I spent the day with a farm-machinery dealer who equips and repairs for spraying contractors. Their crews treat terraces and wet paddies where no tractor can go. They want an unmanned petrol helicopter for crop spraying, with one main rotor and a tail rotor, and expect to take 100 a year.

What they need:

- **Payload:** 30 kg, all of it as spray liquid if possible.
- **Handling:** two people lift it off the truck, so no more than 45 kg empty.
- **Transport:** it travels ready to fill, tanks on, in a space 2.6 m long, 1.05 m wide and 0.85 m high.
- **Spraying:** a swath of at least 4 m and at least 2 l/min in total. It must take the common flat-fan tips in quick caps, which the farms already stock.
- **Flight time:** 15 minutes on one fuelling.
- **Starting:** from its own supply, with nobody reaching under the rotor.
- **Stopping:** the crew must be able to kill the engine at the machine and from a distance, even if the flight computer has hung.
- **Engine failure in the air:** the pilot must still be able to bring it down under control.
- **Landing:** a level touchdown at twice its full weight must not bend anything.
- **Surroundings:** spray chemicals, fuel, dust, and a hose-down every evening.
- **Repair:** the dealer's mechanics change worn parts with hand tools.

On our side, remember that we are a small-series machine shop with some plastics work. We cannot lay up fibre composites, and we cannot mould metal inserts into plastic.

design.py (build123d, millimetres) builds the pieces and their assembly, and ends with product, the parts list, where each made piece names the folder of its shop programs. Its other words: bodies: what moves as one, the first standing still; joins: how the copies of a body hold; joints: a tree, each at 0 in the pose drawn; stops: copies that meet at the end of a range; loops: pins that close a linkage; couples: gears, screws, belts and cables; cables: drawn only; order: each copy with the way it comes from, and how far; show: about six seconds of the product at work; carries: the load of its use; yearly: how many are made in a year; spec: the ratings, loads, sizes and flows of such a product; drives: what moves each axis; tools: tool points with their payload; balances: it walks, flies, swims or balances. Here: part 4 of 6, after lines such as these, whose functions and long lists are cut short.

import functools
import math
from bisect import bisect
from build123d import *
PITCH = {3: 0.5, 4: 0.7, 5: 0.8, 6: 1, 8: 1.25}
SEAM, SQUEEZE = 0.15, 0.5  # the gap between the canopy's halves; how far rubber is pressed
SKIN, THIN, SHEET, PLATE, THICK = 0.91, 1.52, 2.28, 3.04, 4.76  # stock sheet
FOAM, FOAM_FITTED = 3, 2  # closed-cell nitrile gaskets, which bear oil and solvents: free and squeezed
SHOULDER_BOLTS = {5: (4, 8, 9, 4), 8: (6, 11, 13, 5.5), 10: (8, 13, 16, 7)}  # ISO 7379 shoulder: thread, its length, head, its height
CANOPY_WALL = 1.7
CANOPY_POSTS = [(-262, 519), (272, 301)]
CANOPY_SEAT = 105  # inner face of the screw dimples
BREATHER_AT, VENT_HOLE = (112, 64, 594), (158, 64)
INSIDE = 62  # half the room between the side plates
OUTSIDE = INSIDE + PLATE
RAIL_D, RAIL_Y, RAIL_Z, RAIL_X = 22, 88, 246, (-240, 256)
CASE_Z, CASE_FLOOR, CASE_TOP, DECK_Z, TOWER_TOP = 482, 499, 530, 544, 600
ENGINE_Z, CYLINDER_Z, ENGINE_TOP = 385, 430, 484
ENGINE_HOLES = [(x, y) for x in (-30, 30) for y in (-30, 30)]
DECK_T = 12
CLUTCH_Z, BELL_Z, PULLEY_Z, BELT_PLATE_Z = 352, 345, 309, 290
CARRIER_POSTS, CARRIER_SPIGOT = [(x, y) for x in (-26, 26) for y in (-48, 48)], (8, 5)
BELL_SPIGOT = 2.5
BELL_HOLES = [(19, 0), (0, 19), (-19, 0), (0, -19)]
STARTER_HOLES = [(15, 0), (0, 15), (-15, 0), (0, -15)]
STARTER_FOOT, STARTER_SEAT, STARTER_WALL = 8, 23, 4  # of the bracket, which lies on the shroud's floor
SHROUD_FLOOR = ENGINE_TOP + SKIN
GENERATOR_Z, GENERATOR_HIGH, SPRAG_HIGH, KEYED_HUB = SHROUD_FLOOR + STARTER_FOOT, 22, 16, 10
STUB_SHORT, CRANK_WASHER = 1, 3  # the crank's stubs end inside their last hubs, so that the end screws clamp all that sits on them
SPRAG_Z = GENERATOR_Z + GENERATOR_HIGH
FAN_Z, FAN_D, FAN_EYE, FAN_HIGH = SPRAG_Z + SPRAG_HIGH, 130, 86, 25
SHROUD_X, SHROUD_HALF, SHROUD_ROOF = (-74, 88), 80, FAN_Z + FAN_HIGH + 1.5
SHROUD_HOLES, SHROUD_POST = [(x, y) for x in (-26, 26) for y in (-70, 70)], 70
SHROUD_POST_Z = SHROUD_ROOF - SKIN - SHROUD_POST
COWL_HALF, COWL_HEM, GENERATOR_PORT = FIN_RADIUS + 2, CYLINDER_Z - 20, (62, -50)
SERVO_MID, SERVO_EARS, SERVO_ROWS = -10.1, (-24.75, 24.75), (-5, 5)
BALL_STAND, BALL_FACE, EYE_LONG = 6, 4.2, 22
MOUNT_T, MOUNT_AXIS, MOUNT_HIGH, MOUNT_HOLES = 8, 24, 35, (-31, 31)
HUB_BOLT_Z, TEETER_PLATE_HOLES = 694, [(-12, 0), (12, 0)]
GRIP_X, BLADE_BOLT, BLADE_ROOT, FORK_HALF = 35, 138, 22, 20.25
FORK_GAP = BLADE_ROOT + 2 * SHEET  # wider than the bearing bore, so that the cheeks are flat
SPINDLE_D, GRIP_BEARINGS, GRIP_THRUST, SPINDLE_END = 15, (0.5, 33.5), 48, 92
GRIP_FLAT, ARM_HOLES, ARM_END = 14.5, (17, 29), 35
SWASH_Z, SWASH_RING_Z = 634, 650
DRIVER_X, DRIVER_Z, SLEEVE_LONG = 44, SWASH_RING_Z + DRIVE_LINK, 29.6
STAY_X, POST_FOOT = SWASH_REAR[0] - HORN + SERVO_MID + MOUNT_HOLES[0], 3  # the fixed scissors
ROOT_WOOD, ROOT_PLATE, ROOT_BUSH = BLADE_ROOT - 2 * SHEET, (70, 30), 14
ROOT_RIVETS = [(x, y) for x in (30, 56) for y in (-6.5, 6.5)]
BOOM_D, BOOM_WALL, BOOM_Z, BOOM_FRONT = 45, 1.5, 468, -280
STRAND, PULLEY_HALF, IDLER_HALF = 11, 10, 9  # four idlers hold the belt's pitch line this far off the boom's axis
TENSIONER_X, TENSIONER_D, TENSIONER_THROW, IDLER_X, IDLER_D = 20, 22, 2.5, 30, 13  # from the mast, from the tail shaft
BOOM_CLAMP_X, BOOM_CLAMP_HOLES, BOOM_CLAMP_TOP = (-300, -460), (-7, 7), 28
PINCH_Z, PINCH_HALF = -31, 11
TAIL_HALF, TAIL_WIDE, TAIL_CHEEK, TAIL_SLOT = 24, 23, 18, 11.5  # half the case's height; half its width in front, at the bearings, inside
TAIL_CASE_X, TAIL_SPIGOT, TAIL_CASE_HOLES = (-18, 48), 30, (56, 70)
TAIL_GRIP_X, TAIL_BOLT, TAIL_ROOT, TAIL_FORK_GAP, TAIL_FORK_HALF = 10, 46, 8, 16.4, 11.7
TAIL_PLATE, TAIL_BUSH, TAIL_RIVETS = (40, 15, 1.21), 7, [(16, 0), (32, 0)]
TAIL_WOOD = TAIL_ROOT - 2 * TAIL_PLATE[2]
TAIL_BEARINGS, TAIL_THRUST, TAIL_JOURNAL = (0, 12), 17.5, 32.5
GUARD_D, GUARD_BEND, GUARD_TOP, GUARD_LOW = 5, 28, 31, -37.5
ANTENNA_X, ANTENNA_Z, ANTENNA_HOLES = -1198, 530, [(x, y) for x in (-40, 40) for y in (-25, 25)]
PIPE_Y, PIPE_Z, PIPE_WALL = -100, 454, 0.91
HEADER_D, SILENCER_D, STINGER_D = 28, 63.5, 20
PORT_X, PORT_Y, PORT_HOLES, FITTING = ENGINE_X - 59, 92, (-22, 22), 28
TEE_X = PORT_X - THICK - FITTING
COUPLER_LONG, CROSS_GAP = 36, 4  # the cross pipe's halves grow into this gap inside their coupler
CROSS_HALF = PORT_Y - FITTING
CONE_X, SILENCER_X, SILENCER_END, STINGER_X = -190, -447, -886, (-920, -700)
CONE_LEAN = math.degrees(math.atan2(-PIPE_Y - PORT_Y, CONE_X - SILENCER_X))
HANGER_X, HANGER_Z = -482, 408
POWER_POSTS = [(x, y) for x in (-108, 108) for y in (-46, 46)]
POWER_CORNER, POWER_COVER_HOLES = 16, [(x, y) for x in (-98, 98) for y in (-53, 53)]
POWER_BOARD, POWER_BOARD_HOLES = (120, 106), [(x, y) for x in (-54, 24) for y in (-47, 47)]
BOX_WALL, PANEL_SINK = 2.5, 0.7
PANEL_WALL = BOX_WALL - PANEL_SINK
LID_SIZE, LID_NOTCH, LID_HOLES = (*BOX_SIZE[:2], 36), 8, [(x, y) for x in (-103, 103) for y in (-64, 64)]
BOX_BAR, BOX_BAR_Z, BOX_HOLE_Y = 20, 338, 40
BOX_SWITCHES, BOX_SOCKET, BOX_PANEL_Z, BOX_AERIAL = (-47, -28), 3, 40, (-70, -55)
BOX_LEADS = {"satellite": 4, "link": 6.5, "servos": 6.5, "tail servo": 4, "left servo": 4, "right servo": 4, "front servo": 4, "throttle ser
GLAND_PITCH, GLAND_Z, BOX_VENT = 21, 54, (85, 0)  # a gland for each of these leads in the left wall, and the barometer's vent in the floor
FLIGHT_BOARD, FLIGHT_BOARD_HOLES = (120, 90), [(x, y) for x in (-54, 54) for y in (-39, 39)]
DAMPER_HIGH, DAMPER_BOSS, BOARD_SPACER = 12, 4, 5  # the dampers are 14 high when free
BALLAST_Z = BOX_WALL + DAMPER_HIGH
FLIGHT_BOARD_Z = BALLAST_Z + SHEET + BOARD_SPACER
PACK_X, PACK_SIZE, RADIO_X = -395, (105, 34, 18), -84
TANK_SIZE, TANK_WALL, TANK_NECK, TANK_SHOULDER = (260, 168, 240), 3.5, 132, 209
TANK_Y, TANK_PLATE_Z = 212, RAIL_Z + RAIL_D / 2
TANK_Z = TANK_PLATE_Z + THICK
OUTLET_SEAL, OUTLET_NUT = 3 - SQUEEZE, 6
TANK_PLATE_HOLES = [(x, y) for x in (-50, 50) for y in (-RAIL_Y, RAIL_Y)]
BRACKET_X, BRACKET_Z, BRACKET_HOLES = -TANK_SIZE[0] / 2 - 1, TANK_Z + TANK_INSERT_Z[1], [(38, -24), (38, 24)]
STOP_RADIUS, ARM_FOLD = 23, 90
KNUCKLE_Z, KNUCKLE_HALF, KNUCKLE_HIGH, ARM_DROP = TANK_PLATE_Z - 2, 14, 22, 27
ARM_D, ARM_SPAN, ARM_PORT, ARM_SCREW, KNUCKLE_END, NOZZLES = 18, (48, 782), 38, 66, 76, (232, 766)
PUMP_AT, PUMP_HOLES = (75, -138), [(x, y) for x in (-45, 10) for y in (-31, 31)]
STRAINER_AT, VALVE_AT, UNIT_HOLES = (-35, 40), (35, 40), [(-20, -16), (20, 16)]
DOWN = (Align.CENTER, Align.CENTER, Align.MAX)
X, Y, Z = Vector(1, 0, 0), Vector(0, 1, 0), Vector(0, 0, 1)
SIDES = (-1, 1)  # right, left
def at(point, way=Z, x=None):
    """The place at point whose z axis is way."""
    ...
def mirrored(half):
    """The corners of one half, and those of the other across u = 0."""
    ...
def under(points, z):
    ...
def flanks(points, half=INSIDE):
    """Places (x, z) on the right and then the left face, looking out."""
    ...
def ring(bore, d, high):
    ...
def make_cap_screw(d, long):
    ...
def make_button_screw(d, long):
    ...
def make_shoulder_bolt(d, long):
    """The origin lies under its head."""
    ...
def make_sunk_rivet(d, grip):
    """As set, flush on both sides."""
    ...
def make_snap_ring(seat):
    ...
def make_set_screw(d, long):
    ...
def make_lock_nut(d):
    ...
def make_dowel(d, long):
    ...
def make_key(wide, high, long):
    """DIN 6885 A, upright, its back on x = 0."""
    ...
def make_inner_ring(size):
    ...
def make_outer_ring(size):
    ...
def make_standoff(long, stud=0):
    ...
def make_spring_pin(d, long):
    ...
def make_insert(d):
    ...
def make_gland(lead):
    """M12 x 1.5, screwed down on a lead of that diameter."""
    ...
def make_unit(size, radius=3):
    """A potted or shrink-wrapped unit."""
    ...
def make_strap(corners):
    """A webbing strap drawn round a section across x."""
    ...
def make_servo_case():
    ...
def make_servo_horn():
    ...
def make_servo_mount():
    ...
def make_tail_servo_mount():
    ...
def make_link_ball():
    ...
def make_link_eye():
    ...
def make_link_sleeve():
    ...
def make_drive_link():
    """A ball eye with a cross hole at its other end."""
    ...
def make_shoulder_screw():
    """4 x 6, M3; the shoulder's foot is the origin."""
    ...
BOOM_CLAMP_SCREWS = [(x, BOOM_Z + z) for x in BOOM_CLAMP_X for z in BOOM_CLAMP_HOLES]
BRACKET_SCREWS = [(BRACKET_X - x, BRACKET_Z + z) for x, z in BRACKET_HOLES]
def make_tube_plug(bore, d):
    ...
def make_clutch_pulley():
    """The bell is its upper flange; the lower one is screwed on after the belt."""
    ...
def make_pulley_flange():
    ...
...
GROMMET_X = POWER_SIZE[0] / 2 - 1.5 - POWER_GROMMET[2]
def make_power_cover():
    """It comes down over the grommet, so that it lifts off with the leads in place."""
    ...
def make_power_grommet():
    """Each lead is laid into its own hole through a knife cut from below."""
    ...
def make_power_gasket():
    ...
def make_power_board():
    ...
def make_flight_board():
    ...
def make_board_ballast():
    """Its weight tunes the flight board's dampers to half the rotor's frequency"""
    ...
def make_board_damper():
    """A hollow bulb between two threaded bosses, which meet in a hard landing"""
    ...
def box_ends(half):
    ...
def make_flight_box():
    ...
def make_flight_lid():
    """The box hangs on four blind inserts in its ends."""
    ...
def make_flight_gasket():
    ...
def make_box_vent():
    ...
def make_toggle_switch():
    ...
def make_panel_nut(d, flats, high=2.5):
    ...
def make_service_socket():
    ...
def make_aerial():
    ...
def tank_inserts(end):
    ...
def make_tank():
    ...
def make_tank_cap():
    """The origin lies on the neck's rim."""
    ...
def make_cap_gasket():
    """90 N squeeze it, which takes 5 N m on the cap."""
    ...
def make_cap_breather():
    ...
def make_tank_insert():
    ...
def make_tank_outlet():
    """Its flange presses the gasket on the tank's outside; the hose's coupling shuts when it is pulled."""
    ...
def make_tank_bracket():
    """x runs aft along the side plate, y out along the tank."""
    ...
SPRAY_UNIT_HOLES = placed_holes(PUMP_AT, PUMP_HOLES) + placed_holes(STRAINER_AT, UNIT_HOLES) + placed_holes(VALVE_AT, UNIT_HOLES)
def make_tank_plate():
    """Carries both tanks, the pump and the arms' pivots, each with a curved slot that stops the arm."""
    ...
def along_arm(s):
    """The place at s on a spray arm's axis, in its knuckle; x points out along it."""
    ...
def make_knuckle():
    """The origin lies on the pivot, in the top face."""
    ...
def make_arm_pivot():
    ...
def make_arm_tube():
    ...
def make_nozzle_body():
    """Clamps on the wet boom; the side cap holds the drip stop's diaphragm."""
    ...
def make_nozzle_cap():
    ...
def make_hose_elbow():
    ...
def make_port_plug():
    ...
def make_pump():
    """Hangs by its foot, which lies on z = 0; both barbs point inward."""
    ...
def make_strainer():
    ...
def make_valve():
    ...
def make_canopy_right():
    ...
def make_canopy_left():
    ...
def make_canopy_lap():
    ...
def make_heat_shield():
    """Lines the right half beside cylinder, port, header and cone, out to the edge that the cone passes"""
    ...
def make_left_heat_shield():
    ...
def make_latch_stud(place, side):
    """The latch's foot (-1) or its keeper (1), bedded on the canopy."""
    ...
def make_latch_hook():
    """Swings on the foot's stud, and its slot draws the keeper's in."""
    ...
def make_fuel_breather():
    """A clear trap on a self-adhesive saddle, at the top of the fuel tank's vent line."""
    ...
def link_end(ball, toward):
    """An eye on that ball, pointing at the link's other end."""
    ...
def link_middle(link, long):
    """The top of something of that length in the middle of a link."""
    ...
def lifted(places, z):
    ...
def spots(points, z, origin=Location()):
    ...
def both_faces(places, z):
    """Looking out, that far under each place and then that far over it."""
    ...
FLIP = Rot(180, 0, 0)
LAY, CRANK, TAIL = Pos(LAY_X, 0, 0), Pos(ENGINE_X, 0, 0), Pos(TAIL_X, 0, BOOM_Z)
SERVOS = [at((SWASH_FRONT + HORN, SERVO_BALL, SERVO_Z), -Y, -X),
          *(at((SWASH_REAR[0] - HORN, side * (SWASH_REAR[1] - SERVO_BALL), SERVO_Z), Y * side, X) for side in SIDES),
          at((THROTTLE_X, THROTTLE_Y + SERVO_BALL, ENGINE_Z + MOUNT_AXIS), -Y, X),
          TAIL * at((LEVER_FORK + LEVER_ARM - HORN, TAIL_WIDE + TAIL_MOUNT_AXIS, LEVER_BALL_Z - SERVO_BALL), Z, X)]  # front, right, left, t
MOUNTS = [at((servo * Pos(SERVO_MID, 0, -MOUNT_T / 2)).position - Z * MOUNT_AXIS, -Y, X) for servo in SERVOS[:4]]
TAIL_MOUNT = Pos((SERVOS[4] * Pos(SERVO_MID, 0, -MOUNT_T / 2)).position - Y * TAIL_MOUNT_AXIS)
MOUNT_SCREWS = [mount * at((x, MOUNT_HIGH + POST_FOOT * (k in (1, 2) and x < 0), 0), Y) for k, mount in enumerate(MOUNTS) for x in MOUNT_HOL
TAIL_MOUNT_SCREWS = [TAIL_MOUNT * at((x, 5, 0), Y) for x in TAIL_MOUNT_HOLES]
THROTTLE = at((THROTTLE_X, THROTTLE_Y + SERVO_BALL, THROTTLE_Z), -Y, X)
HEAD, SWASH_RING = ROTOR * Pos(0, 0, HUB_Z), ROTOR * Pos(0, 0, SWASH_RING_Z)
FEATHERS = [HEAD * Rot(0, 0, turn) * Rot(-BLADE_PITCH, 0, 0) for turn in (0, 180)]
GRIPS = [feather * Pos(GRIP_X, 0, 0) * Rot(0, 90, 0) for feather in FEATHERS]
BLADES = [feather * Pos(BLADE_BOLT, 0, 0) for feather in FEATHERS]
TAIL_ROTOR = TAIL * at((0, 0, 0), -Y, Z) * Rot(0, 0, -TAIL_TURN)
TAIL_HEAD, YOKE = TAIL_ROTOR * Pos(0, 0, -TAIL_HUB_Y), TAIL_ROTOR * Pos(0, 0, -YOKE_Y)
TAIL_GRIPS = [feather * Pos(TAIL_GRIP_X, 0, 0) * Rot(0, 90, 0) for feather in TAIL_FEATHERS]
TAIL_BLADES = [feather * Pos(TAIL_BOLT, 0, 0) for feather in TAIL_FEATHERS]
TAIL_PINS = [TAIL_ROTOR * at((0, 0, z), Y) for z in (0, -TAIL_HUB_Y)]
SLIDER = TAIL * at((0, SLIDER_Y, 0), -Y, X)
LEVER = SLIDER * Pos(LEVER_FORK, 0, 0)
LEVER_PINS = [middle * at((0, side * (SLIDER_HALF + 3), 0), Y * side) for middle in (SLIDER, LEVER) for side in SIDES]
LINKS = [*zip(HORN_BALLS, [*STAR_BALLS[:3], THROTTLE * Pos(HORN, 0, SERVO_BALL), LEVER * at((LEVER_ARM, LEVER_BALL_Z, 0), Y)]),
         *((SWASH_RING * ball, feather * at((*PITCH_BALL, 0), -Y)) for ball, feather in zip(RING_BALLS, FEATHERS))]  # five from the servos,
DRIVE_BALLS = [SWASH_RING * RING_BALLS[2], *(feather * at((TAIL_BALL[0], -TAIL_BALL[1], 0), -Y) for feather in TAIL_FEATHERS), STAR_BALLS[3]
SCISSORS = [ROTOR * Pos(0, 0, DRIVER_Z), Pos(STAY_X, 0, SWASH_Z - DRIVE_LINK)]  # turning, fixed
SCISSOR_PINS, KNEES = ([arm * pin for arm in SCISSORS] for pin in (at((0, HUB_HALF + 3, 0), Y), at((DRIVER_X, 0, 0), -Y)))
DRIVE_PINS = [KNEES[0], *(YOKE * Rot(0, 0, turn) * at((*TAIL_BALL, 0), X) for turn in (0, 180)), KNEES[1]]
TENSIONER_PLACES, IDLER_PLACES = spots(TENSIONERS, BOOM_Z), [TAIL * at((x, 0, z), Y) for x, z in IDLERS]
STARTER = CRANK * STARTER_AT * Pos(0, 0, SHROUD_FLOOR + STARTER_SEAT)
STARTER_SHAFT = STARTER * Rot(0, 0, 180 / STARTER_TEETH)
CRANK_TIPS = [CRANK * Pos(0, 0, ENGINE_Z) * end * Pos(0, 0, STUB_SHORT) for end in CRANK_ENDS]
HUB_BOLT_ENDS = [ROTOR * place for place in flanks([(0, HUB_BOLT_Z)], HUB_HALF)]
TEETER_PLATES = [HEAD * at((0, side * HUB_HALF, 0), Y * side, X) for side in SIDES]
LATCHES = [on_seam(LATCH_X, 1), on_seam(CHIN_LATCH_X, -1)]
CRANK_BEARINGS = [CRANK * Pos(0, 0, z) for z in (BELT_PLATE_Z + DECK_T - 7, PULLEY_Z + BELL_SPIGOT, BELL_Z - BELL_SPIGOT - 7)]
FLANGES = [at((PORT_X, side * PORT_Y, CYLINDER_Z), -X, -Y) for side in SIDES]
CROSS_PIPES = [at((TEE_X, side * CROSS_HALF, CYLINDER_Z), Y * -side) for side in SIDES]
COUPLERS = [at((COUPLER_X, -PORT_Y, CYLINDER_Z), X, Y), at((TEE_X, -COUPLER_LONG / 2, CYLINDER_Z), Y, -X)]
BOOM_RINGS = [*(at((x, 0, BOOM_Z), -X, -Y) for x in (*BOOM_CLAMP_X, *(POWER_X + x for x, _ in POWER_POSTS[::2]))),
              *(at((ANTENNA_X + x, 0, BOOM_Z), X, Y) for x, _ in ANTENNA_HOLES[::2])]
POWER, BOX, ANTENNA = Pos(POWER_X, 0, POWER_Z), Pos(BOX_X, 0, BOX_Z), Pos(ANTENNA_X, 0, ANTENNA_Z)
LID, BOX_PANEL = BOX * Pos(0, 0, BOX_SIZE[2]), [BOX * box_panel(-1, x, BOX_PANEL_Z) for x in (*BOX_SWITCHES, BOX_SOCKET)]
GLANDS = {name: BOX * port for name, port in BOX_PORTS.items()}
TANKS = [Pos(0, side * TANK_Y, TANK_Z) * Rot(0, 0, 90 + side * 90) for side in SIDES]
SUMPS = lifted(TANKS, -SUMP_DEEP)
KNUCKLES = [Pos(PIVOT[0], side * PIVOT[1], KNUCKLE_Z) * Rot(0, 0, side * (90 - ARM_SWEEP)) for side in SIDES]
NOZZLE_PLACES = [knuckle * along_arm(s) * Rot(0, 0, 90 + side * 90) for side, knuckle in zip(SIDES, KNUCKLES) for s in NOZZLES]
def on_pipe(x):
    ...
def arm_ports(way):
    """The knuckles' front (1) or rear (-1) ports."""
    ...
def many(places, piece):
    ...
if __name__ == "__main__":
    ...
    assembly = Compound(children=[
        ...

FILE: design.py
        *many(TENSIONER_PLACES, make_idler_roller(12, TENSIONER_D)),  # Tensioner roller
        *many([place * at((TENSIONER_THROW, 0, -IDLER_HALF - 2), -Z) for place in TENSIONER_PLACES], make_cap_screw(5, 35)),  # Tensioner screw
        LAY * Pos(0, 0, BELT_PLATE_Z) * make_lay_plate(),  # Lay plate-1
        CRANK * Pos(0, 0, BELT_PLATE_Z) * make_crank_plate(),  # Crank plate-1
        *many(spots(CARRIER_POSTS, (ENGINE_Z + BELT_PLATE_Z) / 2, CRANK), make_carrier_post()),  # Carrier post
        *many(spots(CARRIER_POSTS, ENGINE_Z, CRANK) + [CRANK * p for p in under(CARRIER_POSTS, BELT_PLATE_Z)], make_button_screw(5, 16)),  # Carrier screw

        CRANK * Pos(0, 0, ENGINE_Z - DECK_T) * make_engine_plate(),  # Engine plate-1
        CRANK * Pos(0, 0, ENGINE_Z) * make_engine(),  # Engine-1
        CRANK * Pos(0, 0, ENGINE_Z) * make_crankshaft(),  # Crankshaft-1
        *many([CRANK * p for p in under(ENGINE_HOLES, ENGINE_Z - DECK_T)], make_button_screw(6, 25)),  # Engine screw
        CRANK * Pos(0, 0, ENGINE_TOP) * make_shroud_floor(),  # Shroud floor-1
        CRANK * Pos(*GENERATOR_PORT, SHROUD_FLOOR) * make_floor_grommet(),  # Floor grommet-1
        CRANK * Pos(0, 0, SHROUD_FLOOR) * make_starter_bracket(),  # Starter bracket-1
        STARTER * make_starter_stator(),  # Starter stator-1
        STARTER_SHAFT * make_starter_rotor(),  # Starter rotor-1
        *many(spots(STARTER_HOLES, STARTER_WALL, STARTER), make_button_screw(4, 10)),  # Starter screw
        STARTER_SHAFT * Pos(0, 0, STARTER_WALL + 1) * make_starter_pinion(),  # Starter pinion-1
        STARTER_SHAFT * at((0, 0, STARTER_WALL + 1 + STARTER_PIN), Y) * make_spring_pin(3, 20),  # Starter pin-1
        CRANK * Pos(0, 0, SPRAG_Z + 1) * make_starter_wheel(),  # Starter wheel-1
        CRANK * Pos(0, 0, SPRAG_Z + 1) * ring(26.1, 40, SPRAG_HIGH - 2),  # Sprag outer-1
        CRANK * Pos(0, 0, SPRAG_Z) * make_sprag_inner(),  # Sprag inner-1
        CRANK * Pos(4.5, 0, SPRAG_Z + SPRAG_HIGH / 2) * make_key(5, 5, 32),  # Starter key-1
        CRANK * Pos(0, 0, GENERATOR_Z) * make_generator_stator(),  # Generator stator-1
        CRANK * Pos(0, 0, GENERATOR_Z) * make_generator_rotor(),  # Generator rotor-1
        *many(spots(ENGINE_HOLES, GENERATOR_Z + 3, CRANK), make_button_screw(4, 20)),  # Stator screw
        CRANK * Pos(0, 0, FAN_Z) * make_fan(),  # Fan-1
        *many(spots(SHROUD_HOLES, SHROUD_POST_Z, CRANK), make_standoff(SHROUD_POST, 8)),  # Shroud post
        CRANK * Pos(0, 0, SHROUD_ROOF + SKIN) * FLIP * make_shroud(),  # Shroud-1
        CRANK * make_right_cowl(),  # Right cowl-1
        CRANK * make_left_cowl(),  # Left cowl-1
        CRANK * Pos(0, 0, SHROUD_ROOF + SKIN) * make_fan_grille(),  # Fan grille-1
        *many(spots(SHROUD_HOLES, SHROUD_ROOF + 2 * SKIN, CRANK), make_button_screw(4, 10)),  # Shroud screw
        CRANK * Pos(4.5, 0, CLUTCH_Z + 6) * make_key(5, 5, 12),  # Clutch key-1
        CRANK * Pos(0, 0, CLUTCH_Z) * make_clutch(),  # Clutch-1
        CRANK * Pos(0, 0, BELL_Z) * make_clutch_bell(),  # Clutch bell-1
        CRANK * Pos(0, 0, BELL_Z + 3) * make_clutch_liner(),  # Clutch liner-1
        CRANK * Pos(0, 0, PULLEY_Z) * make_clutch_pulley(),  # Clutch pulley-1
        *many(spots(BELL_HOLES, BELL_Z + 3, CRANK), make_button_screw(4, 12)),  # Bell screw
        CRANK * Pos(0, 0, PULLEY_Z - THIN) * make_pulley_flange(),  # Pulley flange-1
        *many([CRANK * p for p in under(BELL_HOLES, PULLEY_Z - THIN)], make_button_screw(4, 8)),  # Pulley flange screw
        *many(CRANK_BEARINGS, make_outer_ring("6902")),  # Crank bearing outer
        *many(CRANK_BEARINGS, make_inner_ring("6902")),  # Crank bearing inner
        *many([CRANK * Pos(0, 0, z) for z in (BELT_PLATE_Z + DECK_T, BELL_Z - BELL_SPIGOT)], make_crank_collar()),  # Crank collar
        CRANK_BEARINGS[1] * Pos(0, 0, 7) * make_crank_spacer(),  # Crank spacer-1
        *many(CRANK_TIPS, make_crank_washer()),  # Crank washer
        *many(lifted(CRANK_TIPS, CRANK_WASHER), make_cap_screw(6, 16)),  # Crank screw
        THROTTLE * make_throttle_lever(),  # Throttle lever-1

        *many(FLANGES, make_exhaust_flange()),  # Exhaust flange
        *many([flange * Pos(0, y, THICK) for flange in FLANGES for y in PORT_HOLES], make_cap_screw(5, 16)),  # Flange screw
        Pos(TEE_X, -PORT_Y, CYLINDER_Z) * make_exhaust_tee(),  # Exhaust tee-1
        Pos(TEE_X, PORT_Y, CYLINDER_Z) * make_exhaust_elbow(),  # Exhaust elbow-1
        *many(CROSS_PIPES, make_cross_pipe()),  # Cross pipe
        *many(CROSS_PIPES, ring(HEADER_D, HEADER_D + 6, CROSS_HALF - COUPLER_LONG / 2)),  # Pipe wrap
        *many(COUPLERS, make_exhaust_coupler()),  # Exhaust coupler
        at((0, -PORT_Y, CYLINDER_Z), -Y, X) * make_header(),  # Header-1
        at((0, -PORT_Y, CYLINDER_Z), -Y, X) * make_header_wrap(),  # Header wrap-1
        *many([Pos(CONE_X, -PORT_Y, PIPE_Z) * Rot(0, 0, CONE_LEAN) * at((0, 0, 0), Y * side, -X) for side in SIDES], make_cone_half()),  # Cone half
        on_pipe(SILENCER_END) * make_silencer(),  # Silencer-1
        on_pipe(SILENCER_END - THIN) * make_silencer_end(),  # Silencer end-1
        on_pipe(STINGER_X[0]) * make_stinger(),  # Stinger-1
        on_pipe(STINGER_X[1]) * make_reflector(),  # Reflector-1
        Pos(HANGER_X, PIPE_Y, PIPE_Z) * make_pipe_band(),  # Pipe band-1
        at((HANGER_X, -OUTSIDE - 2.4, HANGER_Z), -Y) * make_button_screw(5, 16),  # Band screw-1
        at((HANGER_X, -INSIDE, HANGER_Z), Y) * make_lock_nut(5),  # Band nut-1

        *many(SERVOS, make_servo_case()),  # Servo case
        *many(SERVOS, make_servo_horn()),  # Servo horn
        *many([servo * Pos(SERVO_MID + x, y, 2.5) for servo in SERVOS for x in SERVO_EARS for y in SERVO_ROWS], make_button_screw(3, 10)),  # Servo screw
        *many(MOUNTS, make_servo_mount()),  # Servo mount
        *many(MOUNT_SCREWS, make_cap_screw(4, 45)),  # Mount screw
        TAIL_MOUNT * make_tail_servo_mount(),  # Tail servo mount-1
        *many(TAIL_MOUNT_SCREWS, make_button_screw(4, 12)),  # Tail mount screw
        *many([ball for link in LINKS for ball in link], make_link_ball()),  # Link ball
        *many([link_end(*ends) for link in LINKS for ends in (link, link[::-1])], make_link_eye()),  # Link eye
        *many([link_middle(link, 40) for link in LINKS[:3]], Cylinder(2, 40, align=DOWN)),  # Servo rod
        link_middle(LINKS[3], 30) * Cylinder(2, 30, align=DOWN),  # Throttle rod-1
        *many([link_middle(link, 50) for link in LINKS[4:]], Cylinder(2, 50, align=DOWN)),  # Pitch rod
        *many([link_middle(link, -SLEEVE_LONG) for link in LINKS[5:]], make_link_sleeve()),  # Link sleeve
        *many(DRIVE_BALLS, make_link_ball()),  # Drive ball
        *many([link_end(*ends) for ends in zip(DRIVE_BALLS, DRIVE_PINS)], make_drive_link()),  # Drive link
        *many(lifted([ball for link in LINKS for ball in link] + DRIVE_BALLS[::3], BALL_FACE), make_cap_screw(4, 16)),  # Ball screw
        *many(lifted(DRIVE_BALLS[1:3], BALL_FACE), make_cap_screw(4, 14)),  # Tail ball screw
        *many(lifted(DRIVE_PINS + SCISSOR_PINS + LEVER_PINS, -3), make_shoulder_screw()),  # Pivot screw

        Pos(0, 0, SWASH_Z) * make_swash_ball(),  # Swash ball-1
        Pos(0, 0, SWASH_Z) * make_swash_race(),  # Swash race-1
        Pos(0, 0, SWASH_Z) * make_swash_star(),  # Swash star-1
        at((STAY_X, 0, DECK_Z + MOUNT_HIGH), X, Y) * make_scissor_post(),  # Scissor post-1
        SWASH_RING * Pos(0, 0, -5) * make_outer_ring("6808"),  # Swash bearing outer-1
        SWASH_RING * Pos(0, 0, -5) * make_inner_ring("6808"),  # Swash bearing inner-1
        SWASH_RING * make_swash_ring(),  # Swash ring-1
        at((0, 0, SWASH_Z - 6), -Z) * make_snap_ring(35),  # Race circlip-1
        Pos(0, 0, SWASH_RING_Z + 2) * make_snap_ring(40),  # Star circlip-1
        SWASH_RING * at((0, 0, -5), -Z) * make_snap_ring(52),  # Ring circlip-1
        *many(SCISSORS, make_scissor_arm()),  # Scissor arm
        HEAD * make_hub(),  # Hub-1
        HUB_BOLT_ENDS[0] * ring(8.4, 16, 1.6),  # Hub bolt washer-1
        HUB_BOLT_ENDS[0] * Pos(0, 0, 1.6) * make_shoulder_bolt(8, 35),  # Hub bolt-1
        HUB_BOLT_ENDS[1] * ring(6.4, 12, 1.6),  # Hub nut washer-1
        HUB_BOLT_ENDS[1] * Pos(0, 0, 1.6) * make_lock_nut(6),  # Hub nut-1
        *many(TEETER_PLATES, make_teeter_plate()),  # Teeter plate
        *many([spot for plate in TEETER_PLATES for spot in spots(TEETER_PLATE_HOLES, THIN, plate)], make_button_screw(3, 8)),  # Teeter plate screw
        *many(lifted(TEETER_PLATES, THIN), make_cap_screw(4, 16)),  # Teeter screw
        HEAD * Rot(0, 90, 0) * make_spindle(),  # Spindle-1
        *many(lifted(GRIPS, -16), ring(SPINDLE_D, 24, 14)),  # Head damper
        *many(lifted(GRIPS, -2), make_damper_washer()),  # Damper washer
        *many(GRIPS, make_grip()),  # Grip
        *many([grip * Pos(0, 0, z) for z in GRIP_BEARINGS for grip in GRIPS], make_needle_bearing_cup()),  # Grip bearing outer
        *many([grip * Pos(0, 0, z) for z in GRIP_BEARINGS for grip in GRIPS], make_needle_bearing_needles()),  # Grip bearing inner
        *many(lifted(GRIPS, GRIP_THRUST - 2), ring(16, 26, 2)),  # Grip shim
        *many(lifted(GRIPS, GRIP_THRUST), ring(13, 26, 6)),  # Grip thrust race
        *many(lifted(GRIPS, GRIP_THRUST + 6), ring(12, 25.8, 3)),  # Grip thrust washer
        *many(lifted(GRIPS, SPINDLE_END - GRIP_X), make_grip_end_washer()),  # Grip end washer
        *many(lifted(GRIPS, SPINDLE_END - GRIP_X + 3), make_cap_screw(6, 16)),  # Grip screw
        *many([grip * GREASE_PORT for grip in GRIPS], make_button_screw(4, 6)),  # Grease screw
        *many(FEATHERS, make_pitch_arm()),  # Pitch arm
        *many([grip * at((0, -GRIP_FLAT - 6.5, z), -Y) for grip in GRIPS for z in ARM_HOLES], make_button_screw(4, 12)),  # Arm screw
        *many(BLADES, make_main_blade()),  # Main blade
        *many(lifted(BLADES, -PLATE / 2), make_blade_spar()),  # Blade spar
        *many(both_faces(BLADES, ROOT_WOOD / 2), make_root_plate()),  # Root plate
        *many([spot for place in BLADES for spot in spots(ROOT_RIVETS, 0, place)], make_sunk_rivet(4, BLADE_ROOT)),  # Root rivet
        *many(lifted(BLADES, 0.2 - FORK_GAP / 2), make_blade_bush()),  # Blade bush
        *many(both_faces(BLADES, BLADE_ROOT / 2), make_blade_washer()),  # Blade washer
        *many(lifted(BLADES, FORK_HALF), make_shoulder_bolt(10, 40)),  # Blade bolt
        *many(both_faces(BLADES, FORK_HALF)[:2], ring(8.4, 16, 1.6)),  # Blade nut washer
        *many(both_faces(BLADES, FORK_HALF + 1.6)[:2], make_lock_nut(8)),  # Blade nut

        TAIL * at((TAIL_CASE_X[1], 0, 0), X, Z) * make_boom(),  # Boom-1
        *many(BOOM_RINGS[:2], make_boom_clamp()),  # Boom clamp
        *many(BOOM_RINGS[2:4], make_power_clamp()),  # Power clamp
        *many(BOOM_RINGS[4:], make_antenna_clamp()),  # Antenna clamp
        *many([p * at((-PINCH_HALF, PINCH_Z, 0), -X) for p in BOOM_RINGS], make_cap_screw(4, 20)),  # Pinch screw
        *many(flanks(BOOM_CLAMP_SCREWS, OUTSIDE), make_button_screw(4, 12)),  # Boom clamp screw
        *many([Pos(x, 0, BOOM_Z + BOOM_CLAMP_TOP) for x in BOOM_CLAMP_X], make_button_screw(4, 8)),  # Boom lock screw
        ANTENNA * make_antenna_plate(),  # Antenna plate-1
        *many(spots(ANTENNA_HOLES, SHEET, ANTENNA), make_button_screw(3, 8)),  # Antenna screw
        ANTENNA * Pos(0, 0, SHEET) * make_antenna_pad(),  # Antenna pad-1
        ANTENNA * Pos(0, 0, SHEET + 6) * make_antenna(),  # Satellite receiver-1
        TAIL * at((0, 0, 0), -Y, X) * make_tail_guard(),  # Tail guard-1
        TAIL * Pos(-10, 0, GUARD_TOP + GUARD_D / 2 + 6) * make_set_screw(4, 6),  # Guard set screw-1
        TAIL * make_tail_case(),  # Tail case-1
        *many([TAIL * at((x, 0, side * BOOM_D / 2), Z * side) for side in SIDES for x in TAIL_CASE_HOLES], make_button_screw(4, 6)),  # Tail case screw
        *many([TAIL * p for p in flanks([(0, 0)], TAIL_CHEEK - 4.5)], make_outer_ring("F6900")),  # Tail bearing outer
        *many([TAIL * p for p in flanks([(0, 0)], TAIL_CHEEK - 4.5)], make_inner_ring("F6900")),  # Tail bearing inner
        TAIL_ROTOR * make_tail_shaft(),  # Tail shaft-1
        TAIL_ROTOR * make_tail_pulley(),  # Tail pulley-1
        *many(IDLER_PLACES, make_idler_hub()),  # Idler hub
        *many(IDLER_PLACES, make_idler_roller(5.5, IDLER_D)),  # Idler roller
        *many(lifted(IDLER_PLACES, -22.5), make_dowel(4, 45)),  # Idler pin
        TAIL_ROTOR * FLIP * Pos(0, 0, TAIL_CHEEK + 1.5) * ring(4.3, 12, 1),  # Tail shaft washer-1
        TAIL_ROTOR * FLIP * Pos(0, 0, TAIL_CHEEK + 2.5) * make_button_screw(4, 10),  # Tail shaft screw-1
        *many(TAIL_PINS, make_spring_pin(3, 20)),  # Tail pin
        SLIDER * make_slider_sleeve(),  # Slider sleeve-1
        SLIDER * make_slider_ring(),  # Slider ring-1
        SLIDER * Pos(0, 0, -2.5) * make_outer_ring("6802"),  # Slider bearing outer-1
        SLIDER * Pos(0, 0, -2.5) * make_inner_ring("6802"),  # Slider bearing inner-1
        SLIDER * Pos(0, 0, 2.5) * make_snap_ring(24),  # Slider circlip-1
        SLIDER * Pos(0, 0, SLEEVE_GROOVE) * make_snap_ring(15),  # Yoke circlip-1
        LEVER * make_tail_lever(),  # Tail lever-1
        YOKE * make_tail_yoke(),  # Tail yoke-1
        TAIL_HEAD * Rot(0, 90, 0) * make_tail_hub(),  # Tail hub-1
        *many(TAIL_GRIPS, make_tail_grip()),  # Tail grip
        *many([grip * Pos(0, 0, z) for z in TAIL_BEARINGS for grip in TAIL_GRIPS], make_outer_ring("688")),  # Tail grip bearing outer
        *many([grip * Pos(0, 0, z) for z in TAIL_BEARINGS for grip in TAIL_GRIPS], make_inner_ring("688")),  # Tail grip bearing inner
        *many(lifted(TAIL_GRIPS, 5), make_tail_grip_spacer()),  # Tail grip spacer
        *many(lifted(TAIL_GRIPS, TAIL_THRUST - 0.5), ring(11, 15.9, 0.5)),  # Tail grip shim
        *many(lifted(TAIL_GRIPS, TAIL_THRUST), ring(8.2, 15.9, 3.5)),  # Tail grip thrust race
        *many(lifted(TAIL_GRIPS, TAIL_THRUST + 3.5), ring(8, 15.7, 1.5)),  # Tail grip thrust washer
        *many(lifted(TAIL_GRIPS, TAIL_JOURNAL - TAIL_GRIP_X), ring(4.3, 12, 1)),  # Tail grip end washer
        *many(lifted(TAIL_GRIPS, TAIL_JOURNAL - TAIL_GRIP_X + 1), make_button_screw(4, 10)),  # Tail grip screw
        *many(TAIL_BLADES, make_tail_blade()),  # Tail blade
        *many(both_faces(TAIL_BLADES, TAIL_WOOD / 2), make_tail_root_plate()),  # Tail root plate
        *many([spot for place in TAIL_BLADES for spot in spots(TAIL_RIVETS, 0, place)], make_sunk_rivet(3, TAIL_ROOT)),  # Tail rivet
        *many(lifted(TAIL_BLADES, 0.15 - TAIL_FORK_GAP / 2), make_tail_blade_bush()),  # Tail blade bush
        *many(both_faces(TAIL_BLADES, TAIL_ROOT / 2), make_tail_blade_washer()),  # Tail blade washer
        *many(both_faces(TAIL_BLADES, TAIL_FORK_HALF), ring(5.3, 10, 1)),  # Tail bolt washer
        *many(lifted(TAIL_BLADES, TAIL_FORK_HALF + 1), make_shoulder_bolt(5, 25)),  # Tail blade bolt
        *many(both_faces(TAIL_BLADES, TAIL_FORK_HALF + 1)[:2], make_lock_nut(4)),  # Tail blade nut

        *many(spots(POWER_POSTS, -40, POWER), make_standoff(40)),  # Power post
        *many([POWER * p for p in under(POWER_POSTS, -50)], make_button_screw(4, 20)),  # Power post screw
        POWER * make_power_base(),  # Power base-1
        *many(spots(POWER_POSTS, PLATE, POWER), make_button_screw(4, 12)),  # Power base screw
        *many(spots(POWER_BOARD_HOLES, PLATE, POWER) + spots(FLIGHT_BOARD_HOLES, BALLAST_Z + SHEET, BOX), ring(3.2, 6, BOARD_SPACER)),  # Board spacer
        POWER * Pos(0, 0, PLATE + BOARD_SPACER) * make_power_board(),  # Power board-1
        *many(spots(POWER_BOARD_HOLES, PLATE + BOARD_SPACER + 1.6, POWER), make_button_screw(3, 10)),  # Power board screw
        POWER * Pos(0, 0, PLATE) * make_power_cover(),  # Power cover-1
        *many([POWER * p for p in under(POWER_COVER_HOLES, PLATE)], make_insert(3)),  # Cover insert
        *many([POWER * p for p in under(POWER_COVER_HOLES, 0)], make_button_screw(3, 8)),  # Power cover screw
        POWER * Pos(0, 0, PLATE) * make_power_gasket(),  # Power gasket-1
        POWER * at((GROMMET_X, 0, PLATE), X, Y) * make_power_grommet(),  # Power grommet-1
        Pos(PACK_X, 0, BOOM_Z + BOOM_D / 2) * make_unit(PACK_SIZE),  # Backup pack-1
        Pos(PACK_X, 0, BOOM_Z) * make_strap(mirrored([(BOOM_D / 2, -BOOM_D / 2, 22.4), (BOOM_D / 2, 4, 20), (PACK_SIZE[1] / 2, BOOM_D / 2 + PACK_SIZE[2], 2)])),  # Pack strap-1
        BOX * make_flight_box(),  # Flight box-1
        LID * make_flight_lid(),  # Flight lid-1
        LID * make_flight_gasket(),  # Flight gasket-1
        *many(spots(LID_HOLES, 0, LID), make_insert(4)),  # Lid insert
        *many(spots(LID_HOLES, LID_SIZE[2] - LID_NOTCH, LID), make_cap_screw(4, 35)),  # Lid screw
        *many([LID * p for p in box_ends(LID_SIZE[0] / 2)], make_insert(4)),  # Box nut
        *many([LID * p for p in box_ends(LID_SIZE[0] / 2 + BOX_BAR)], make_cap_screw(4, 30)),  # Box screw
        *many(spots(FLIGHT_BOARD_HOLES, BOX_WALL, BOX), make_board_damper()),  # Board damper
        *many([BOX * p for p in under(FLIGHT_BOARD_HOLES, 0)], make_button_screw(3, 6)),  # Damper screw
        BOX * Pos(0, 0, BALLAST_Z) * make_board_ballast(),  # Board ballast-1
        BOX * Pos(0, 0, FLIGHT_BOARD_Z) * make_flight_board(),  # Flight board-1
        *many(spots(FLIGHT_BOARD_HOLES, FLIGHT_BOARD_Z + 1.6, BOX), make_button_screw(3, 12)),  # Flight board screw
        *many(BOX_PANEL[:2], make_toggle_switch()),  # Switch

        *many(BOX_PANEL[:2], make_panel_nut(6, 10)),  # Switch nut
        BOX_PANEL[2] * make_service_socket(),  # Service socket-1
        BOX_PANEL[2] * Pos(0, 0, -PANEL_WALL) * FLIP * make_panel_nut(16, 19),  # Socket nut-1
        BOX * Pos(*BOX_AERIAL) * FLIP * make_aerial(),  # Aerial-1
        BOX * Pos(*BOX_AERIAL, BOX_WALL) * make_panel_nut(6, 10),  # Aerial nut-1
        BOX * Pos(RADIO_X, 0, BOX_WALL) * make_unit((30, 46, 14)),  # Radio-1
        BOX * Pos(-RADIO_X, -34, BOX_WALL) * make_unit((30, 36, 14)),  # Remote receiver-1
        *many([GLANDS[name] for name, d in BOX_LEADS.items() if d == 4], make_gland(4)),  # Lead gland
        *many([GLANDS[name] for name, d in BOX_LEADS.items() if d == 6.5], make_gland(6.5)),  # Link gland
        BOX * Pos(*BOX_VENT) * FLIP * make_box_vent(),  # Box vent-1
        *many([*(p * FLIP for p in lifted(GLANDS.values(), -PANEL_WALL)), BOX * Pos(*BOX_VENT, BOX_WALL)], make_panel_nut(12, 15, 5)),  # Gland nut

        Pos(0, 0, TANK_PLATE_Z) * make_tank_plate(),  # Tank plate-1
        *many(spots(TANK_PLATE_HOLES, TANK_Z), make_button_screw(5, 35)),  # Rail bolt
        *many(under(TANK_PLATE_HOLES, RAIL_Z - RAIL_D / 2), make_lock_nut(5)),  # Rail nut
        *many(TANKS, make_tank()),  # Tank
        *many(lifted(TANKS, TANK_SIZE[2] + FOAM_FITTED - FOAM), make_cap_gasket()),  # Cap gasket
        *many(lifted(TANKS, TANK_SIZE[2]), make_tank_cap()),  # Tank cap
        *many(lifted(TANKS, TANK_SIZE[2] + 7), make_cap_breather()),  # Cap breather
        *many([tank * p for tank in TANKS for end in SIDES for p in tank_inserts(end)], make_tank_insert()),  # Tank insert
        *many(lifted(SUMPS, -OUTLET_SEAL), make_tank_outlet()),  # Tank outlet
        *many(lifted(SUMPS, -OUTLET_SEAL), ring(16, 26, OUTLET_SEAL + SQUEEZE)),  # Outlet seal
        *many(lifted(SUMPS, TANK_WALL), make_panel_nut(16, 24, OUTLET_NUT)),  # Outlet nut
        *many([at((BRACKET_X, side * OUTSIDE, BRACKET_Z), Z * -side, -X) for side in SIDES], make_tank_bracket()),  # Tank bracket
        *many(flanks(BRACKET_SCREWS, OUTSIDE + THICK), make_button_screw(5, 16)),  # Bracket screw
        *many([p * FLIP for p in flanks(BRACKET_SCREWS)], make_lock_nut(5)),  # Bracket nut
        *many([tank * p * Pos(0, 0, 1 + THICK) for side, tank in zip(SIDES, TANKS) for p in tank_inserts(side)], make_button_screw(5, 12)),  # Tank screw
        Pos(*PUMP_AT, TANK_PLATE_Z) * make_pump(),  # Pump-1
        Pos(*STRAINER_AT, TANK_PLATE_Z) * make_strainer(),  # Strainer-1
        Pos(*VALVE_AT, TANK_PLATE_Z) * make_valve(),  # Spray valve-1
        *many(under(SPRAY_UNIT_HOLES, TANK_PLATE_Z - 3), ring(4.3, 9, 0.8)),  # Pump washer
        *many(under(SPRAY_UNIT_HOLES, TANK_PLATE_Z - 3.8), make_button_screw(4, 8)),  # Pump screw
        *many(KNUCKLES, make_knuckle()),  # Knuckle
        *many(lifted(KNUCKLES, TANK_Z - KNUCKLE_Z), make_arm_pivot()),  # Arm pivot
        *many(KNUCKLES, ring(10.5, 20, 2)),  # Friction washer
        *many([p * FLIP for p in lifted(KNUCKLES, -KNUCKLE_HIGH)], ring(8.4, 18, 2)),  # Pivot washer
        *many([p * FLIP for p in lifted(KNUCKLES, -KNUCKLE_HIGH - 2)], make_lock_nut(8)),  # Pivot nut
        *many([knuckle * Pos(STOP_RADIUS, 0, -8) for knuckle in KNUCKLES], make_dowel(5, 16)),  # Stop pin
        *many([knuckle * along_arm(ARM_SPAN[0]) for knuckle in KNUCKLES], make_arm_tube()),  # Arm tube
        *many([knuckle * along_arm(ARM_SCREW) * p for knuckle in KNUCKLES for p in flanks([(0, 0)], KNUCKLE_HALF)], make_set_screw(4, 5)),  # Arm set screw
        *many([knuckle * along_arm(ARM_SPAN[1]) * Rot(0, 90, 0) for knuckle in KNUCKLES], make_tube_plug(ARM_D - 3, ARM_D)),  # Arm plug
        *many(NOZZLE_PLACES, make_nozzle_body()),  # Nozzle body
        *many(NOZZLE_PLACES, make_nozzle_cap()),  # Nozzle cap
        *many(arm_ports(1), make_hose_elbow()),  # Hose elbow
        *many(arm_ports(-1), make_port_plug()),  # Port plug

        Pos(0, 0, 0) * make_canopy_right(),  # Canopy right-1
        Pos(0, 0, 0) * make_canopy_left(),  # Canopy left-1
        Pos(0, 0, 0) * make_heat_shield(),  # Heat shield-1
        Pos(0, 0, 0) * make_left_heat_shield(),  # Left heat shield-1
        Pos(0, 0, 0) * make_canopy_lap(),  # Canopy lap-1
        *many(flanks(CANOPY_POSTS, CANOPY_SEAT + CANOPY_WALL), make_button_screw(5, 10)),  # Canopy screw
        LATCHES[0] * make_latch_stud(LATCHES[0], -1),  # Canopy latch-1
        LATCHES[0] * make_latch_stud(LATCHES[0], 1),  # Canopy keeper-1
        LATCHES[1] * make_latch_stud(LATCHES[1], -1),  # Chin latch-1
        LATCHES[1] * make_latch_stud(LATCHES[1], 1),  # Chin keeper-1
        *many(LATCHES, make_latch_hook()),  # Latch hook
        Pos(BREATHER_AT) * make_fuel_breather(),  # Fuel breather-1
    ])


# ---------------------------------------------------------------- the product
def each(name, last, first=1):
    return [f"{name}-{k}" for k in range(first, last + 1)]


def nth(k, *names):
    return [f"{name}-{k}" for name in names]


def made(material, finish, *names, **more):
    return {name: {"folder": name.lower().replace(" ", "_"), "material": material, "finish": finish, **more} for name in names}


def bought(what, *names, **more):
    return {name: {"bought": what, **more} for name in names}


def stainless(what, *names):
    return bought(what, *names, material=STAINLESS, finish="stainless steel")


def unit(what, name, material, finish, grams, *threads, **more):
    return {name: {"bought": what, "material": material, "finish": finish, "grams": grams, **({"threads": list(threads)} if threads else {}), **more}}


def bearing(size, name):
    return bought(f"BEARING {size}", f"{name} outer", f"{name} inner")


def thread(d, place, long, male=False, pitch=None):
    """A thread that runs down from place."""
    return {"male": male, "d": d, "pitch": pitch or PITCH[d], "from": place.position, "to": (place * Pos(0, 0, -long)).position}


def shoulder_bolt(d, long, name, grams):
    size, threaded = SHOULDER_BOLTS[d][:2]
    return unit(f"shoulder screw {d} x {long}, M{size}, 12.9", name, SHAFT_STEEL, "blackened steel", grams, thread(size, Pos(0, 0, -long), threaded, True))


def circlip(what, name, grams):
    return unit(what, name, "stainless spring steel 301", "stainless steel", grams, flexible=True)


def way(place):
    return place.z_axis.direction


def joint(name, kind, base, moves, place, span=None, **more):
    return {"name": name, "type": kind, "on": base, "moves": moves, "at": place.position, "axis": way(place), **({"range": span} if span else {}), **more}


def ball_loop(first, second, place):
    return {"between": [first, second], "type": "ball", "at": place.position, "axis": way(place)}


def put(names, source=None, travel=40):
    return {"put": [names] if isinstance(names, str) else names, **({"from": source, "travel": travel} if source is not None else {})}


def built(name, steps, source, travel, **more):
    """A group that is built on the bench and then put in."""
    return [{"group": name, "steps": steps}, {**put(f"@{name}", source, travel), **more}]


def wound(name):
    return {"put": [name], "in_place": "threaded"}


def from_both_sides(name, count, travel=40, inward=1):
    return [put(each(name, count // 2), Y * -inward, travel), put(each(name, count, count // 2 + 1), Y * inward, travel)]


def rings(name, k=1):
    return nth(k, f"{name} outer", f"{name} inner")


LINK_RODS = [*each("Servo rod", 3), "Throttle rod-1", *each("Pitch rod", 3)]
LINK_BODIES = [("front horn", "front link", "swash star"), ("right horn", "right link", "swash star"), ("left horn", "left link", "swash star"),
               ("throttle horn", "throttle link", "throttle lever"), ("tail horn", "tail rod", "tail lever"),
               ("swash ring", "pitch link 1", "grip 1"), ("swash ring", "pitch link 2", "grip 2")]


def link_parts(k):
    return [LINK_RODS[k], *each("Link eye", 2 * k + 2, 2 * k + 1), *([f"Link sleeve-{k - 4}"] if k > 4 else [])]


def balls(*numbers):
    return [copy for k in numbers for copy in nth(k, "Link ball", "Ball screw")]


def drive_ball(k):
    return [f"Drive ball-{k}", ("Ball screw-15", "Tail ball screw-1", "Tail ball screw-2", "Ball screw-16")[k - 1]]


def fit_link(k):
    (first, second), a, b = LINKS[k], 2 * k + 1, 2 * k + 2
    along = (second.position - first.position).normalized()
    steps = [put(LINK_RODS[k]), *(put(sleeve, along, 60) for sleeve in link_parts(k)[3:]),
             put(nth(a, "Link eye", "Link ball"), -along), put(nth(b, "Link eye", "Link ball"), along)]
    return [*built(LINK_BODIES[k][1], steps, way(first), 25), put(f"Ball screw-{a}", way(first), 20), put(f"Ball screw-{b}", way(second), 20)]


def fit_drive_link(k):
    ball, pin = DRIVE_BALLS[k - 1], DRIVE_PINS[k - 1]
    return [put(nth(k, "Drive link", "Drive ball"), way(ball), 20), put(drive_ball(k)[1], way(ball), 20), put(f"Pivot screw-{k}", way(pin), 14)]


def fit_grip(name, k, out, *between):
    steps = [put(f"{name}-{k}"), put(rings(f"{name} bearing", k), -out), *(put(copy, out, 130) for copy in between), put(rings(f"{name} bearing", k + 2), out, 130)]
    return [*built(f"{name} {k}".lower(), steps, out, 60), put(f"{name} shim-{k}", out, 100), put(nth(k, f"{name} thrust race", f"{name} thrust washer"), out, 100),
            put(f"{name} end washer-{k}", out, 100), put(f"{name} screw-{k}", out, 100)]


def fit_servo(k):
    return [put(names, way(SERVOS[k - 1]), 30) for names in (f"Servo case-{k}", each("Servo screw", 4 * k, 4 * k - 3), f"Servo horn-{k}")]


def pair(name, k):
    """The copies on the lower and the upper face of blade k."""
    return [f"{name}-{k}", f"{name}-{k + 2}"]


def fit_pair(name, k, place):
    return [put(copy, way(place) * side, 15) for side, copy in zip(SIDES, pair(name, k))]


def grip_parts(name, k):
    return [*nth(k, name, f"{name} bearing outer", f"{name} shim", f"{name} thrust race"), f"{name} bearing outer-{k + 2}"]


def spindle_parts(name):
    return [*each(f"{name} bearing inner", 4), *(copy for part in ("thrust washer", "end washer", "screw") for copy in each(f"{name} {part}", 2))]


ALU, HARD_ALU, SHEET_ALU, STAINLESS, SHAFT_STEEL = "aluminium 6061-T6", "aluminium 7075-T6", "aluminium 5052-H32", "stainless steel 304", "alloy steel 42CrMo4"
BLACK, PIPE_BLACK, BALL_STEEL, BALL_STAINLESS = "#17161f anodised", "#26232b paint", "bearing steel 100Cr6", "stainless steel 420"
BLADE_BLUE = "#221d3c paint"
ENGINE = "petrol motor, two-stroke flat twin 150 cc, 12 kW at 8400 rpm, with carburettor and speed sensor"
STARTER_MOTOR = "planetary gear motor 38 mm, 12 V 600 W, 19 to 1, 7.3 N m at 80 A"
GENERATOR = "frameless three-phase generator 14 V 350 W at 8400 rpm"
SPRAG = "sprag freewheel bearing 15 x 40 x 16, keyed, 60 N m"
TENSIONER, IDLER = "eccentric belt tensioner 22 x 18 on sealed ball bearings", "belt guide roller 13 x 18 on sealed ball bearings, bore 4"
LATCH = "swing latch 40 x 26 with detent"
SERVO = "brushless hobby servo, standard size, steel gears, 10 to 15 V, 6 N m at 3.5 A, with 25 mm horn"
BALL_LINK, SHORT_LINK = "ball link rod end M4", "ball link 30 mm with pivot eye"
SWIVEL = {"tilt": [-25, 25], "lean": [-25, 25], "turn": [-45, 45]}

PIECES = {
    **made(HARD_ALU, BLACK, "Side plate", "Tank plate", "Hub", "Grip", "Pitch arm", "Swash star", "Swash ring",
           "Scissor arm", "Scissor post", "Tail grip", "Tail yoke", "Slider ring", "Tail lever", "Blade washer", "Tail blade washer"),
    **made(HARD_ALU, "aluminium", "Starter wheel", "Teeter plate"),
    **made(ALU, BLACK, "Frame bar", "Box bar", "Jack bar", "Canopy post", "Leg clamp", "Leg cap", "Rail", "Servo mount", "Tail servo mount", "Boom", "Boom clamp",
           "Antenna clamp", "Tail case", "Knuckle", "Arm tube", "Mast tower"),
    **made(ALU, "aluminium", "Gear case", "Gear cover", "Lay plate", "Crank plate", "Engine plate", "Carrier post", "Starter bracket", "Fan", "Power clamp"),
    **made(ALU, "#c81e28 anodised", "Link sleeve"),
    **made(SHEET_ALU, BLACK, "Fuel tray", "Nose tray", "Antenna plate", "Power base", "Tank bracket"),
    **made("PA12", "#c4c4d2 paint", "Flight box", "Flight lid"),
    **made(STAINLESS, "stainless steel", "Skid", "Bow", "Tail guard", "Exhaust flange", "Cross pipe", "Reflector", "Blade bush", "Crank collar", "Crank spacer",
           "Lay collar", "Tail grip spacer", "Tail blade bush", "Pulley flange", "Fan grille"),
    **made("stainless spring steel 301", BLADE_BLUE, "Blade spar"),
    **made(STAINLESS, "#b4691e paint", "Header", "Cone half"),
    **made(STAINLESS, PIPE_BLACK, "Silencer", "Silencer end", "Stinger"),
    **made(SHAFT_STEEL, "nickel steel", "Mast", "Layshaft", "Tail shaft", "Tail hub", "Arm pivot"),
    **made(SHAFT_STEEL, "blackened steel", "Grip end washer", "Clutch", "Clutch bell", "Starter pinion"),
    **made("case-hardening steel 16MnCr5", "steel", "Main gear", "Pinion", "Spindle"),
    **made("phenolic laminate", "#6b4a2b plastic", "Clutch liner"),
    **made("brass C360", "brass", "Slider sleeve", "Damper washer"),
    **made("pine", BLADE_BLUE, "Main blade"),
    **made(HARD_ALU, BLADE_BLUE, "Root plate"),
    **made("cherry", "#e4e2e8 paint", "Tail blade"),
    **made(HARD_ALU, "#e4e2e8 paint", "Tail root plate"),
    **made("HDPE", "#e9e8de plastic", "Fuel tank", "Tank"),
    **made("PA12", "#d81e26 plastic", "Tank cap"),
    **made("PA12", "#1d1b28 plastic", "Power cover"),
    **made("PA12", "white plastic", "Canopy lap"),
    **made(SHEET_ALU, "aluminium", "Shroud", "Shroud floor", "Left cowl", "Right cowl"),
    **made("FR4", "green plastic", "Power board", "Flight board"),
    **made("foam", "black rubber", "Cap gasket", "Flight gasket", "Power gasket"),
    **made("rubber EPDM", "black rubber", "Power grommet"),
    **made("foam", "#b9a81c plastic", "Antenna pad"),
    **made("ASA", "#f6f5f8 paint", "Canopy right", "Canopy left"),
    **made(ALU, "aluminium", "Lay pulley"),
    **made("steel C45", "blackened steel", "Clutch pulley"),
    **made(STAINLESS, "stainless steel", "Board ballast"),
    **made(SHAFT_STEEL, "blackened steel", "Crank washer"),

    # Every screw that has no lock nut is set with thread locker. Plain steel screws are class 12.9 (button heads 10.9), zinc-flake coated.
    **stainless("ISO7380 M3x6", "Damper screw"),
    **stainless("ISO7380 M3x8", "Antenna screw", "Power cover screw", "Teeter plate screw"),
    **stainless("ISO7380 M3x10", "Servo screw", "Power board screw"),
    **stainless("ISO7380 M3x12", "Flight board screw"),
    **stainless("ISO7380 M4x6", "Tail case screw", "Grease screw"),
    **stainless("ISO7380 M4x8", "Pump screw", "Pulley flange screw", "Rail screw", "Boom lock screw"),
    **stainless("ISO7380 M4x10", "Starter screw", "Shroud screw", "Tail shaft screw"),
    **bought("ISO7380 M4x10", "Tail grip screw"),
    **stainless("ISO7380 M4x12", "Tray screw", "Bell screw", "Tail mount screw", "Arm screw", "Boom clamp screw", "Power base screw"),
    **stainless("ISO7380 M4x20", "Power post screw", "Stator screw"),
    **stainless("ISO7380 M4x25", "Battery stop screw"),
    **stainless("ISO7380 M5x10", "Canopy screw"),
    **stainless("ISO7380 M5x12", "Frame screw", "Jack bar screw", "Engine plate screw", "Belt plate screw", "Post screw", "Tank screw"),
    **stainless("ISO7380 M5x16", "Band screw", "Bracket screw", "Carrier screw"),
    **stainless("ISO7380 M5x25", "Cover screw", "Terminal screw"),
    **stainless("ISO7380 M5x35", "Rail bolt"),
    **bought("ISO7380 M6x25", "Engine screw"),
    **stainless("ISO10642 M4x12", "Fuel tray screw"),
    **stainless("ISO4762 M4x14", "Tail ball screw"),
    **stainless("ISO4762 M4x16", "Ball screw", "Teeter screw"),
    **stainless("ISO4762 M4x20", "Leg cap screw", "Pinch screw"),
    **stainless("ISO4762 M4x30", "Box screw"),
    **stainless("ISO4762 M4x35", "Lid screw"),
    **stainless("ISO4762 M4x45", "Mount screw"),
    **stainless("ISO4762 M5x12", "Leg clamp screw"),
    **stainless("ISO4762 M5x16", "Tower screw", "Flange screw"),
    **stainless("ISO4762 M5x35", "Tensioner screw"),
    **stainless("ISO4762 M5x40", "Jack screw"),
    **bought("ISO4762 M6x16", "Crank screw", "Grip screw"),
    **shoulder_bolt(8, 35, "Hub bolt", 21), **shoulder_bolt(10, 40, "Blade bolt", 39), **shoulder_bolt(5, 25, "Tail blade bolt", 6.3),
    **stainless("ISO4026 M4x5", "Rail set screw", "Arm set screw"),
    **stainless("ISO4026 M4x6", "Guard set screw"),
    **stainless("ISO10511 M4", "Tail blade nut"),
    **stainless("ISO7040 M5", "Band nut", "Rail nut", "Bracket nut"),
    **stainless("ISO7040 M6", "Hub nut"),
    **stainless("ISO7040 M8", "Blade nut", "Pivot nut"),
    **unit("conical spring washer DIN 6796 M8", "Pivot washer", "stainless spring steel 301", "stainless steel", 3),
    **stainless("ISO7089 M4", "Pump washer"),
    **stainless("ISO7089 M5", "Tail bolt washer"),
    **stainless("ISO7089 M6", "Hub nut washer"),
    **stainless("ISO7089 M8", "Hub bolt washer", "Blade nut washer"),
    **bought("NYLON M10", "Friction washer"),
    **bought("ISO2338 4x14", "Cover dowel"),
    **stainless("ISO2338 4x45", "Idler pin"),
    **unit("hardened dowel pin 5 m6 x 16, ISO 8734", "Stop pin", BALL_STAINLESS, "steel", 2.4),
    **stainless("ROD M4x30", "Throttle rod"),
    **stainless("ROD M4x40", "Servo rod"),
    **stainless("ROD M4x50", "Pitch rod"),
    **bought("INSERT M4x8", "Box nut", "Lid insert"),
    **bought("INSERT M3x6", "Cover insert"),
    **bearing(6005, "Foot bearing"), **bearing(6004, "Top bearing"), **bearing(6003, "Lay bearing"), **bearing(6902, "Crank bearing"),
    **bearing(6002, "Lay foot bearing"), **bearing(6802, "Slider bearing"), **bearing(688, "Tail grip bearing"),
    **unit("ball bearing 6904, 20 x 37 x 9", "Lay case bearing outer", BALL_STEEL, "steel", 24),
    **unit("ball bearing 6904, 20 x 37 x 9", "Lay case bearing inner", BALL_STEEL, "steel", 12),
    **unit("drawn cup needle bearing HK1512, 15 x 21 x 12", "Grip bearing outer", BALL_STEEL, "steel", 6),
    **unit("drawn cup needle bearing HK1512, 15 x 21 x 12", "Grip bearing inner", BALL_STEEL, "steel", 5),
    **unit("ball bearing 6808, 40 x 52 x 7", "Swash bearing outer", BALL_STAINLESS, "steel", 21),
    **unit("ball bearing 6808, 40 x 52 x 7", "Swash bearing inner", BALL_STAINLESS, "steel", 12),
    **unit("flanged ball bearing F6900, 10 x 22 x 6", "Tail bearing outer", BALL_STAINLESS, "steel", 8),
    **unit("flanged ball bearing F6900, 10 x 22 x 6", "Tail bearing inner", BALL_STAINLESS, "steel", 3),
    **unit("thrust ball bearing 51105", "Lift bearing race", BALL_STEEL, "steel", 36),
    **unit("thrust ball bearing 51105", "Lift bearing washer", BALL_STEEL, "steel", 22),
    **unit("thrust ball bearing 51101", "Grip thrust race", BALL_STAINLESS, "steel", 14),
    **unit("thrust ball bearing 51101", "Grip thrust washer", BALL_STAINLESS, "steel", 8),
    **unit("thrust ball bearing F8-16M", "Tail grip thrust race", BALL_STAINLESS, "steel", 2.6),
    **unit("thrust ball bearing F8-16M", "Tail grip thrust washer", BALL_STAINLESS, "steel", 1.5),
    **unit("spherical plain bearing GE20, 20 x 35 x 16, bronze ball", "Swash race", BALL_STAINLESS, "steel", 32),
    **unit("spherical plain bearing GE20, 20 x 35 x 16, bronze ball", "Swash ball", "phosphor bronze", "brass", 36),
    **unit("sprag freewheel bearing CSK17PP, keyed, 17 x 40 x 12, 30 N m", "Freewheel", BALL_STEEL, "steel", 70),
    **unit(SPRAG, "Sprag outer", BALL_STEEL, "steel", 58),
    **unit(SPRAG, "Sprag inner", BALL_STEEL, "steel", 40),
    **unit(TENSIONER, "Tensioner hub", STAINLESS, "steel", 18),
    **unit(TENSIONER, "Tensioner roller", ALU, "aluminium", 13),
    **unit(IDLER, "Idler hub", STAINLESS, "steel", 2.3),
    **unit(IDLER, "Idler roller", ALU, "aluminium", 5.3),
    **unit("rotary shaft seal 20 x 42 x 7", "Mast seal", "rubber NBR", "black rubber", 12),
    **unit("rotary shaft seal 20 x 30 x 7", "Lay seal", "rubber NBR", "black rubber", 7),
    **unit("hardened support washer 16 x 26 x 2", "Grip shim", "spring steel", "steel", 5),
    **unit("shim ring 11 x 16 x 0.5", "Tail grip shim", "spring steel", "steel", 0.4),
    **unit("shim ring DIN 988 30 x 42 x 0.5", "Lift shim", "spring steel", "steel", 2.7),
    **unit("wave spring washer for a 35 mm bearing, 34.6 x 29 x 0.4, 60 N", "Lay wave washer", "spring steel", "steel", 0.9, flexible=True),
    **circlip("bore snap ring (circlip) 35 x 1.5", "Race circlip", 2.7), **circlip("shaft snap ring (circlip) 40 x 1.5", "Star circlip", 3.4),
    **circlip("bore snap ring (circlip) 52 x 1.5", "Ring circlip", 4.2), **circlip("bore snap ring (circlip) 24 x 1.2", "Slider circlip", 1.1),
    **circlip("shaft snap ring (circlip) 15 x 1", "Yoke circlip", 0.6),
    **unit("countersunk rivet DIN 661 4 x 25, set flush", "Root rivet", STAINLESS, "stainless steel", 2.4, set=True),
    **unit("countersunk rivet DIN 661 3 x 10, set flush", "Tail rivet", STAINLESS, "stainless steel", 0.5, set=True),
    **unit("large washer ISO7093 M4, hardened 300 HV, zinc flake", "Tail grip end washer", "steel C45", "zinc steel", 0.8),
    **unit("large washer ISO7093 M4", "Tail shaft washer", STAINLESS, "stainless steel", 0.8),
    **unit("parallel key DIN6885 A 8 x 7 x 20", "Gear key", "steel C45", "steel", 8),
    **unit("parallel key DIN6885 A 5 x 5 x 12", "Clutch key", "steel C45", "steel", 2),
    **unit("parallel key DIN6885 A 5 x 5 x 32", "Starter key", "steel C45", "steel", 6),
    **unit("parallel key DIN6885 A 5 x 3 x 34", "Freewheel key", "steel C45", "steel", 4),
    **unit("parallel key DIN6885 A 2 x 2 x 36", "Pulley key", "steel C45", "steel", 1.1),
    **unit("coiled spring pin ISO 8750 5 x 24", "Layshaft pin", "spring steel", "steel", 2.4),
    **unit("coiled spring pin ISO 8750 3 x 20", "Tail pin", "spring steel", "steel", 0.7),
    **unit("coiled spring pin ISO 8750 3 x 20", "Starter pin", "spring steel", "steel", 0.7),
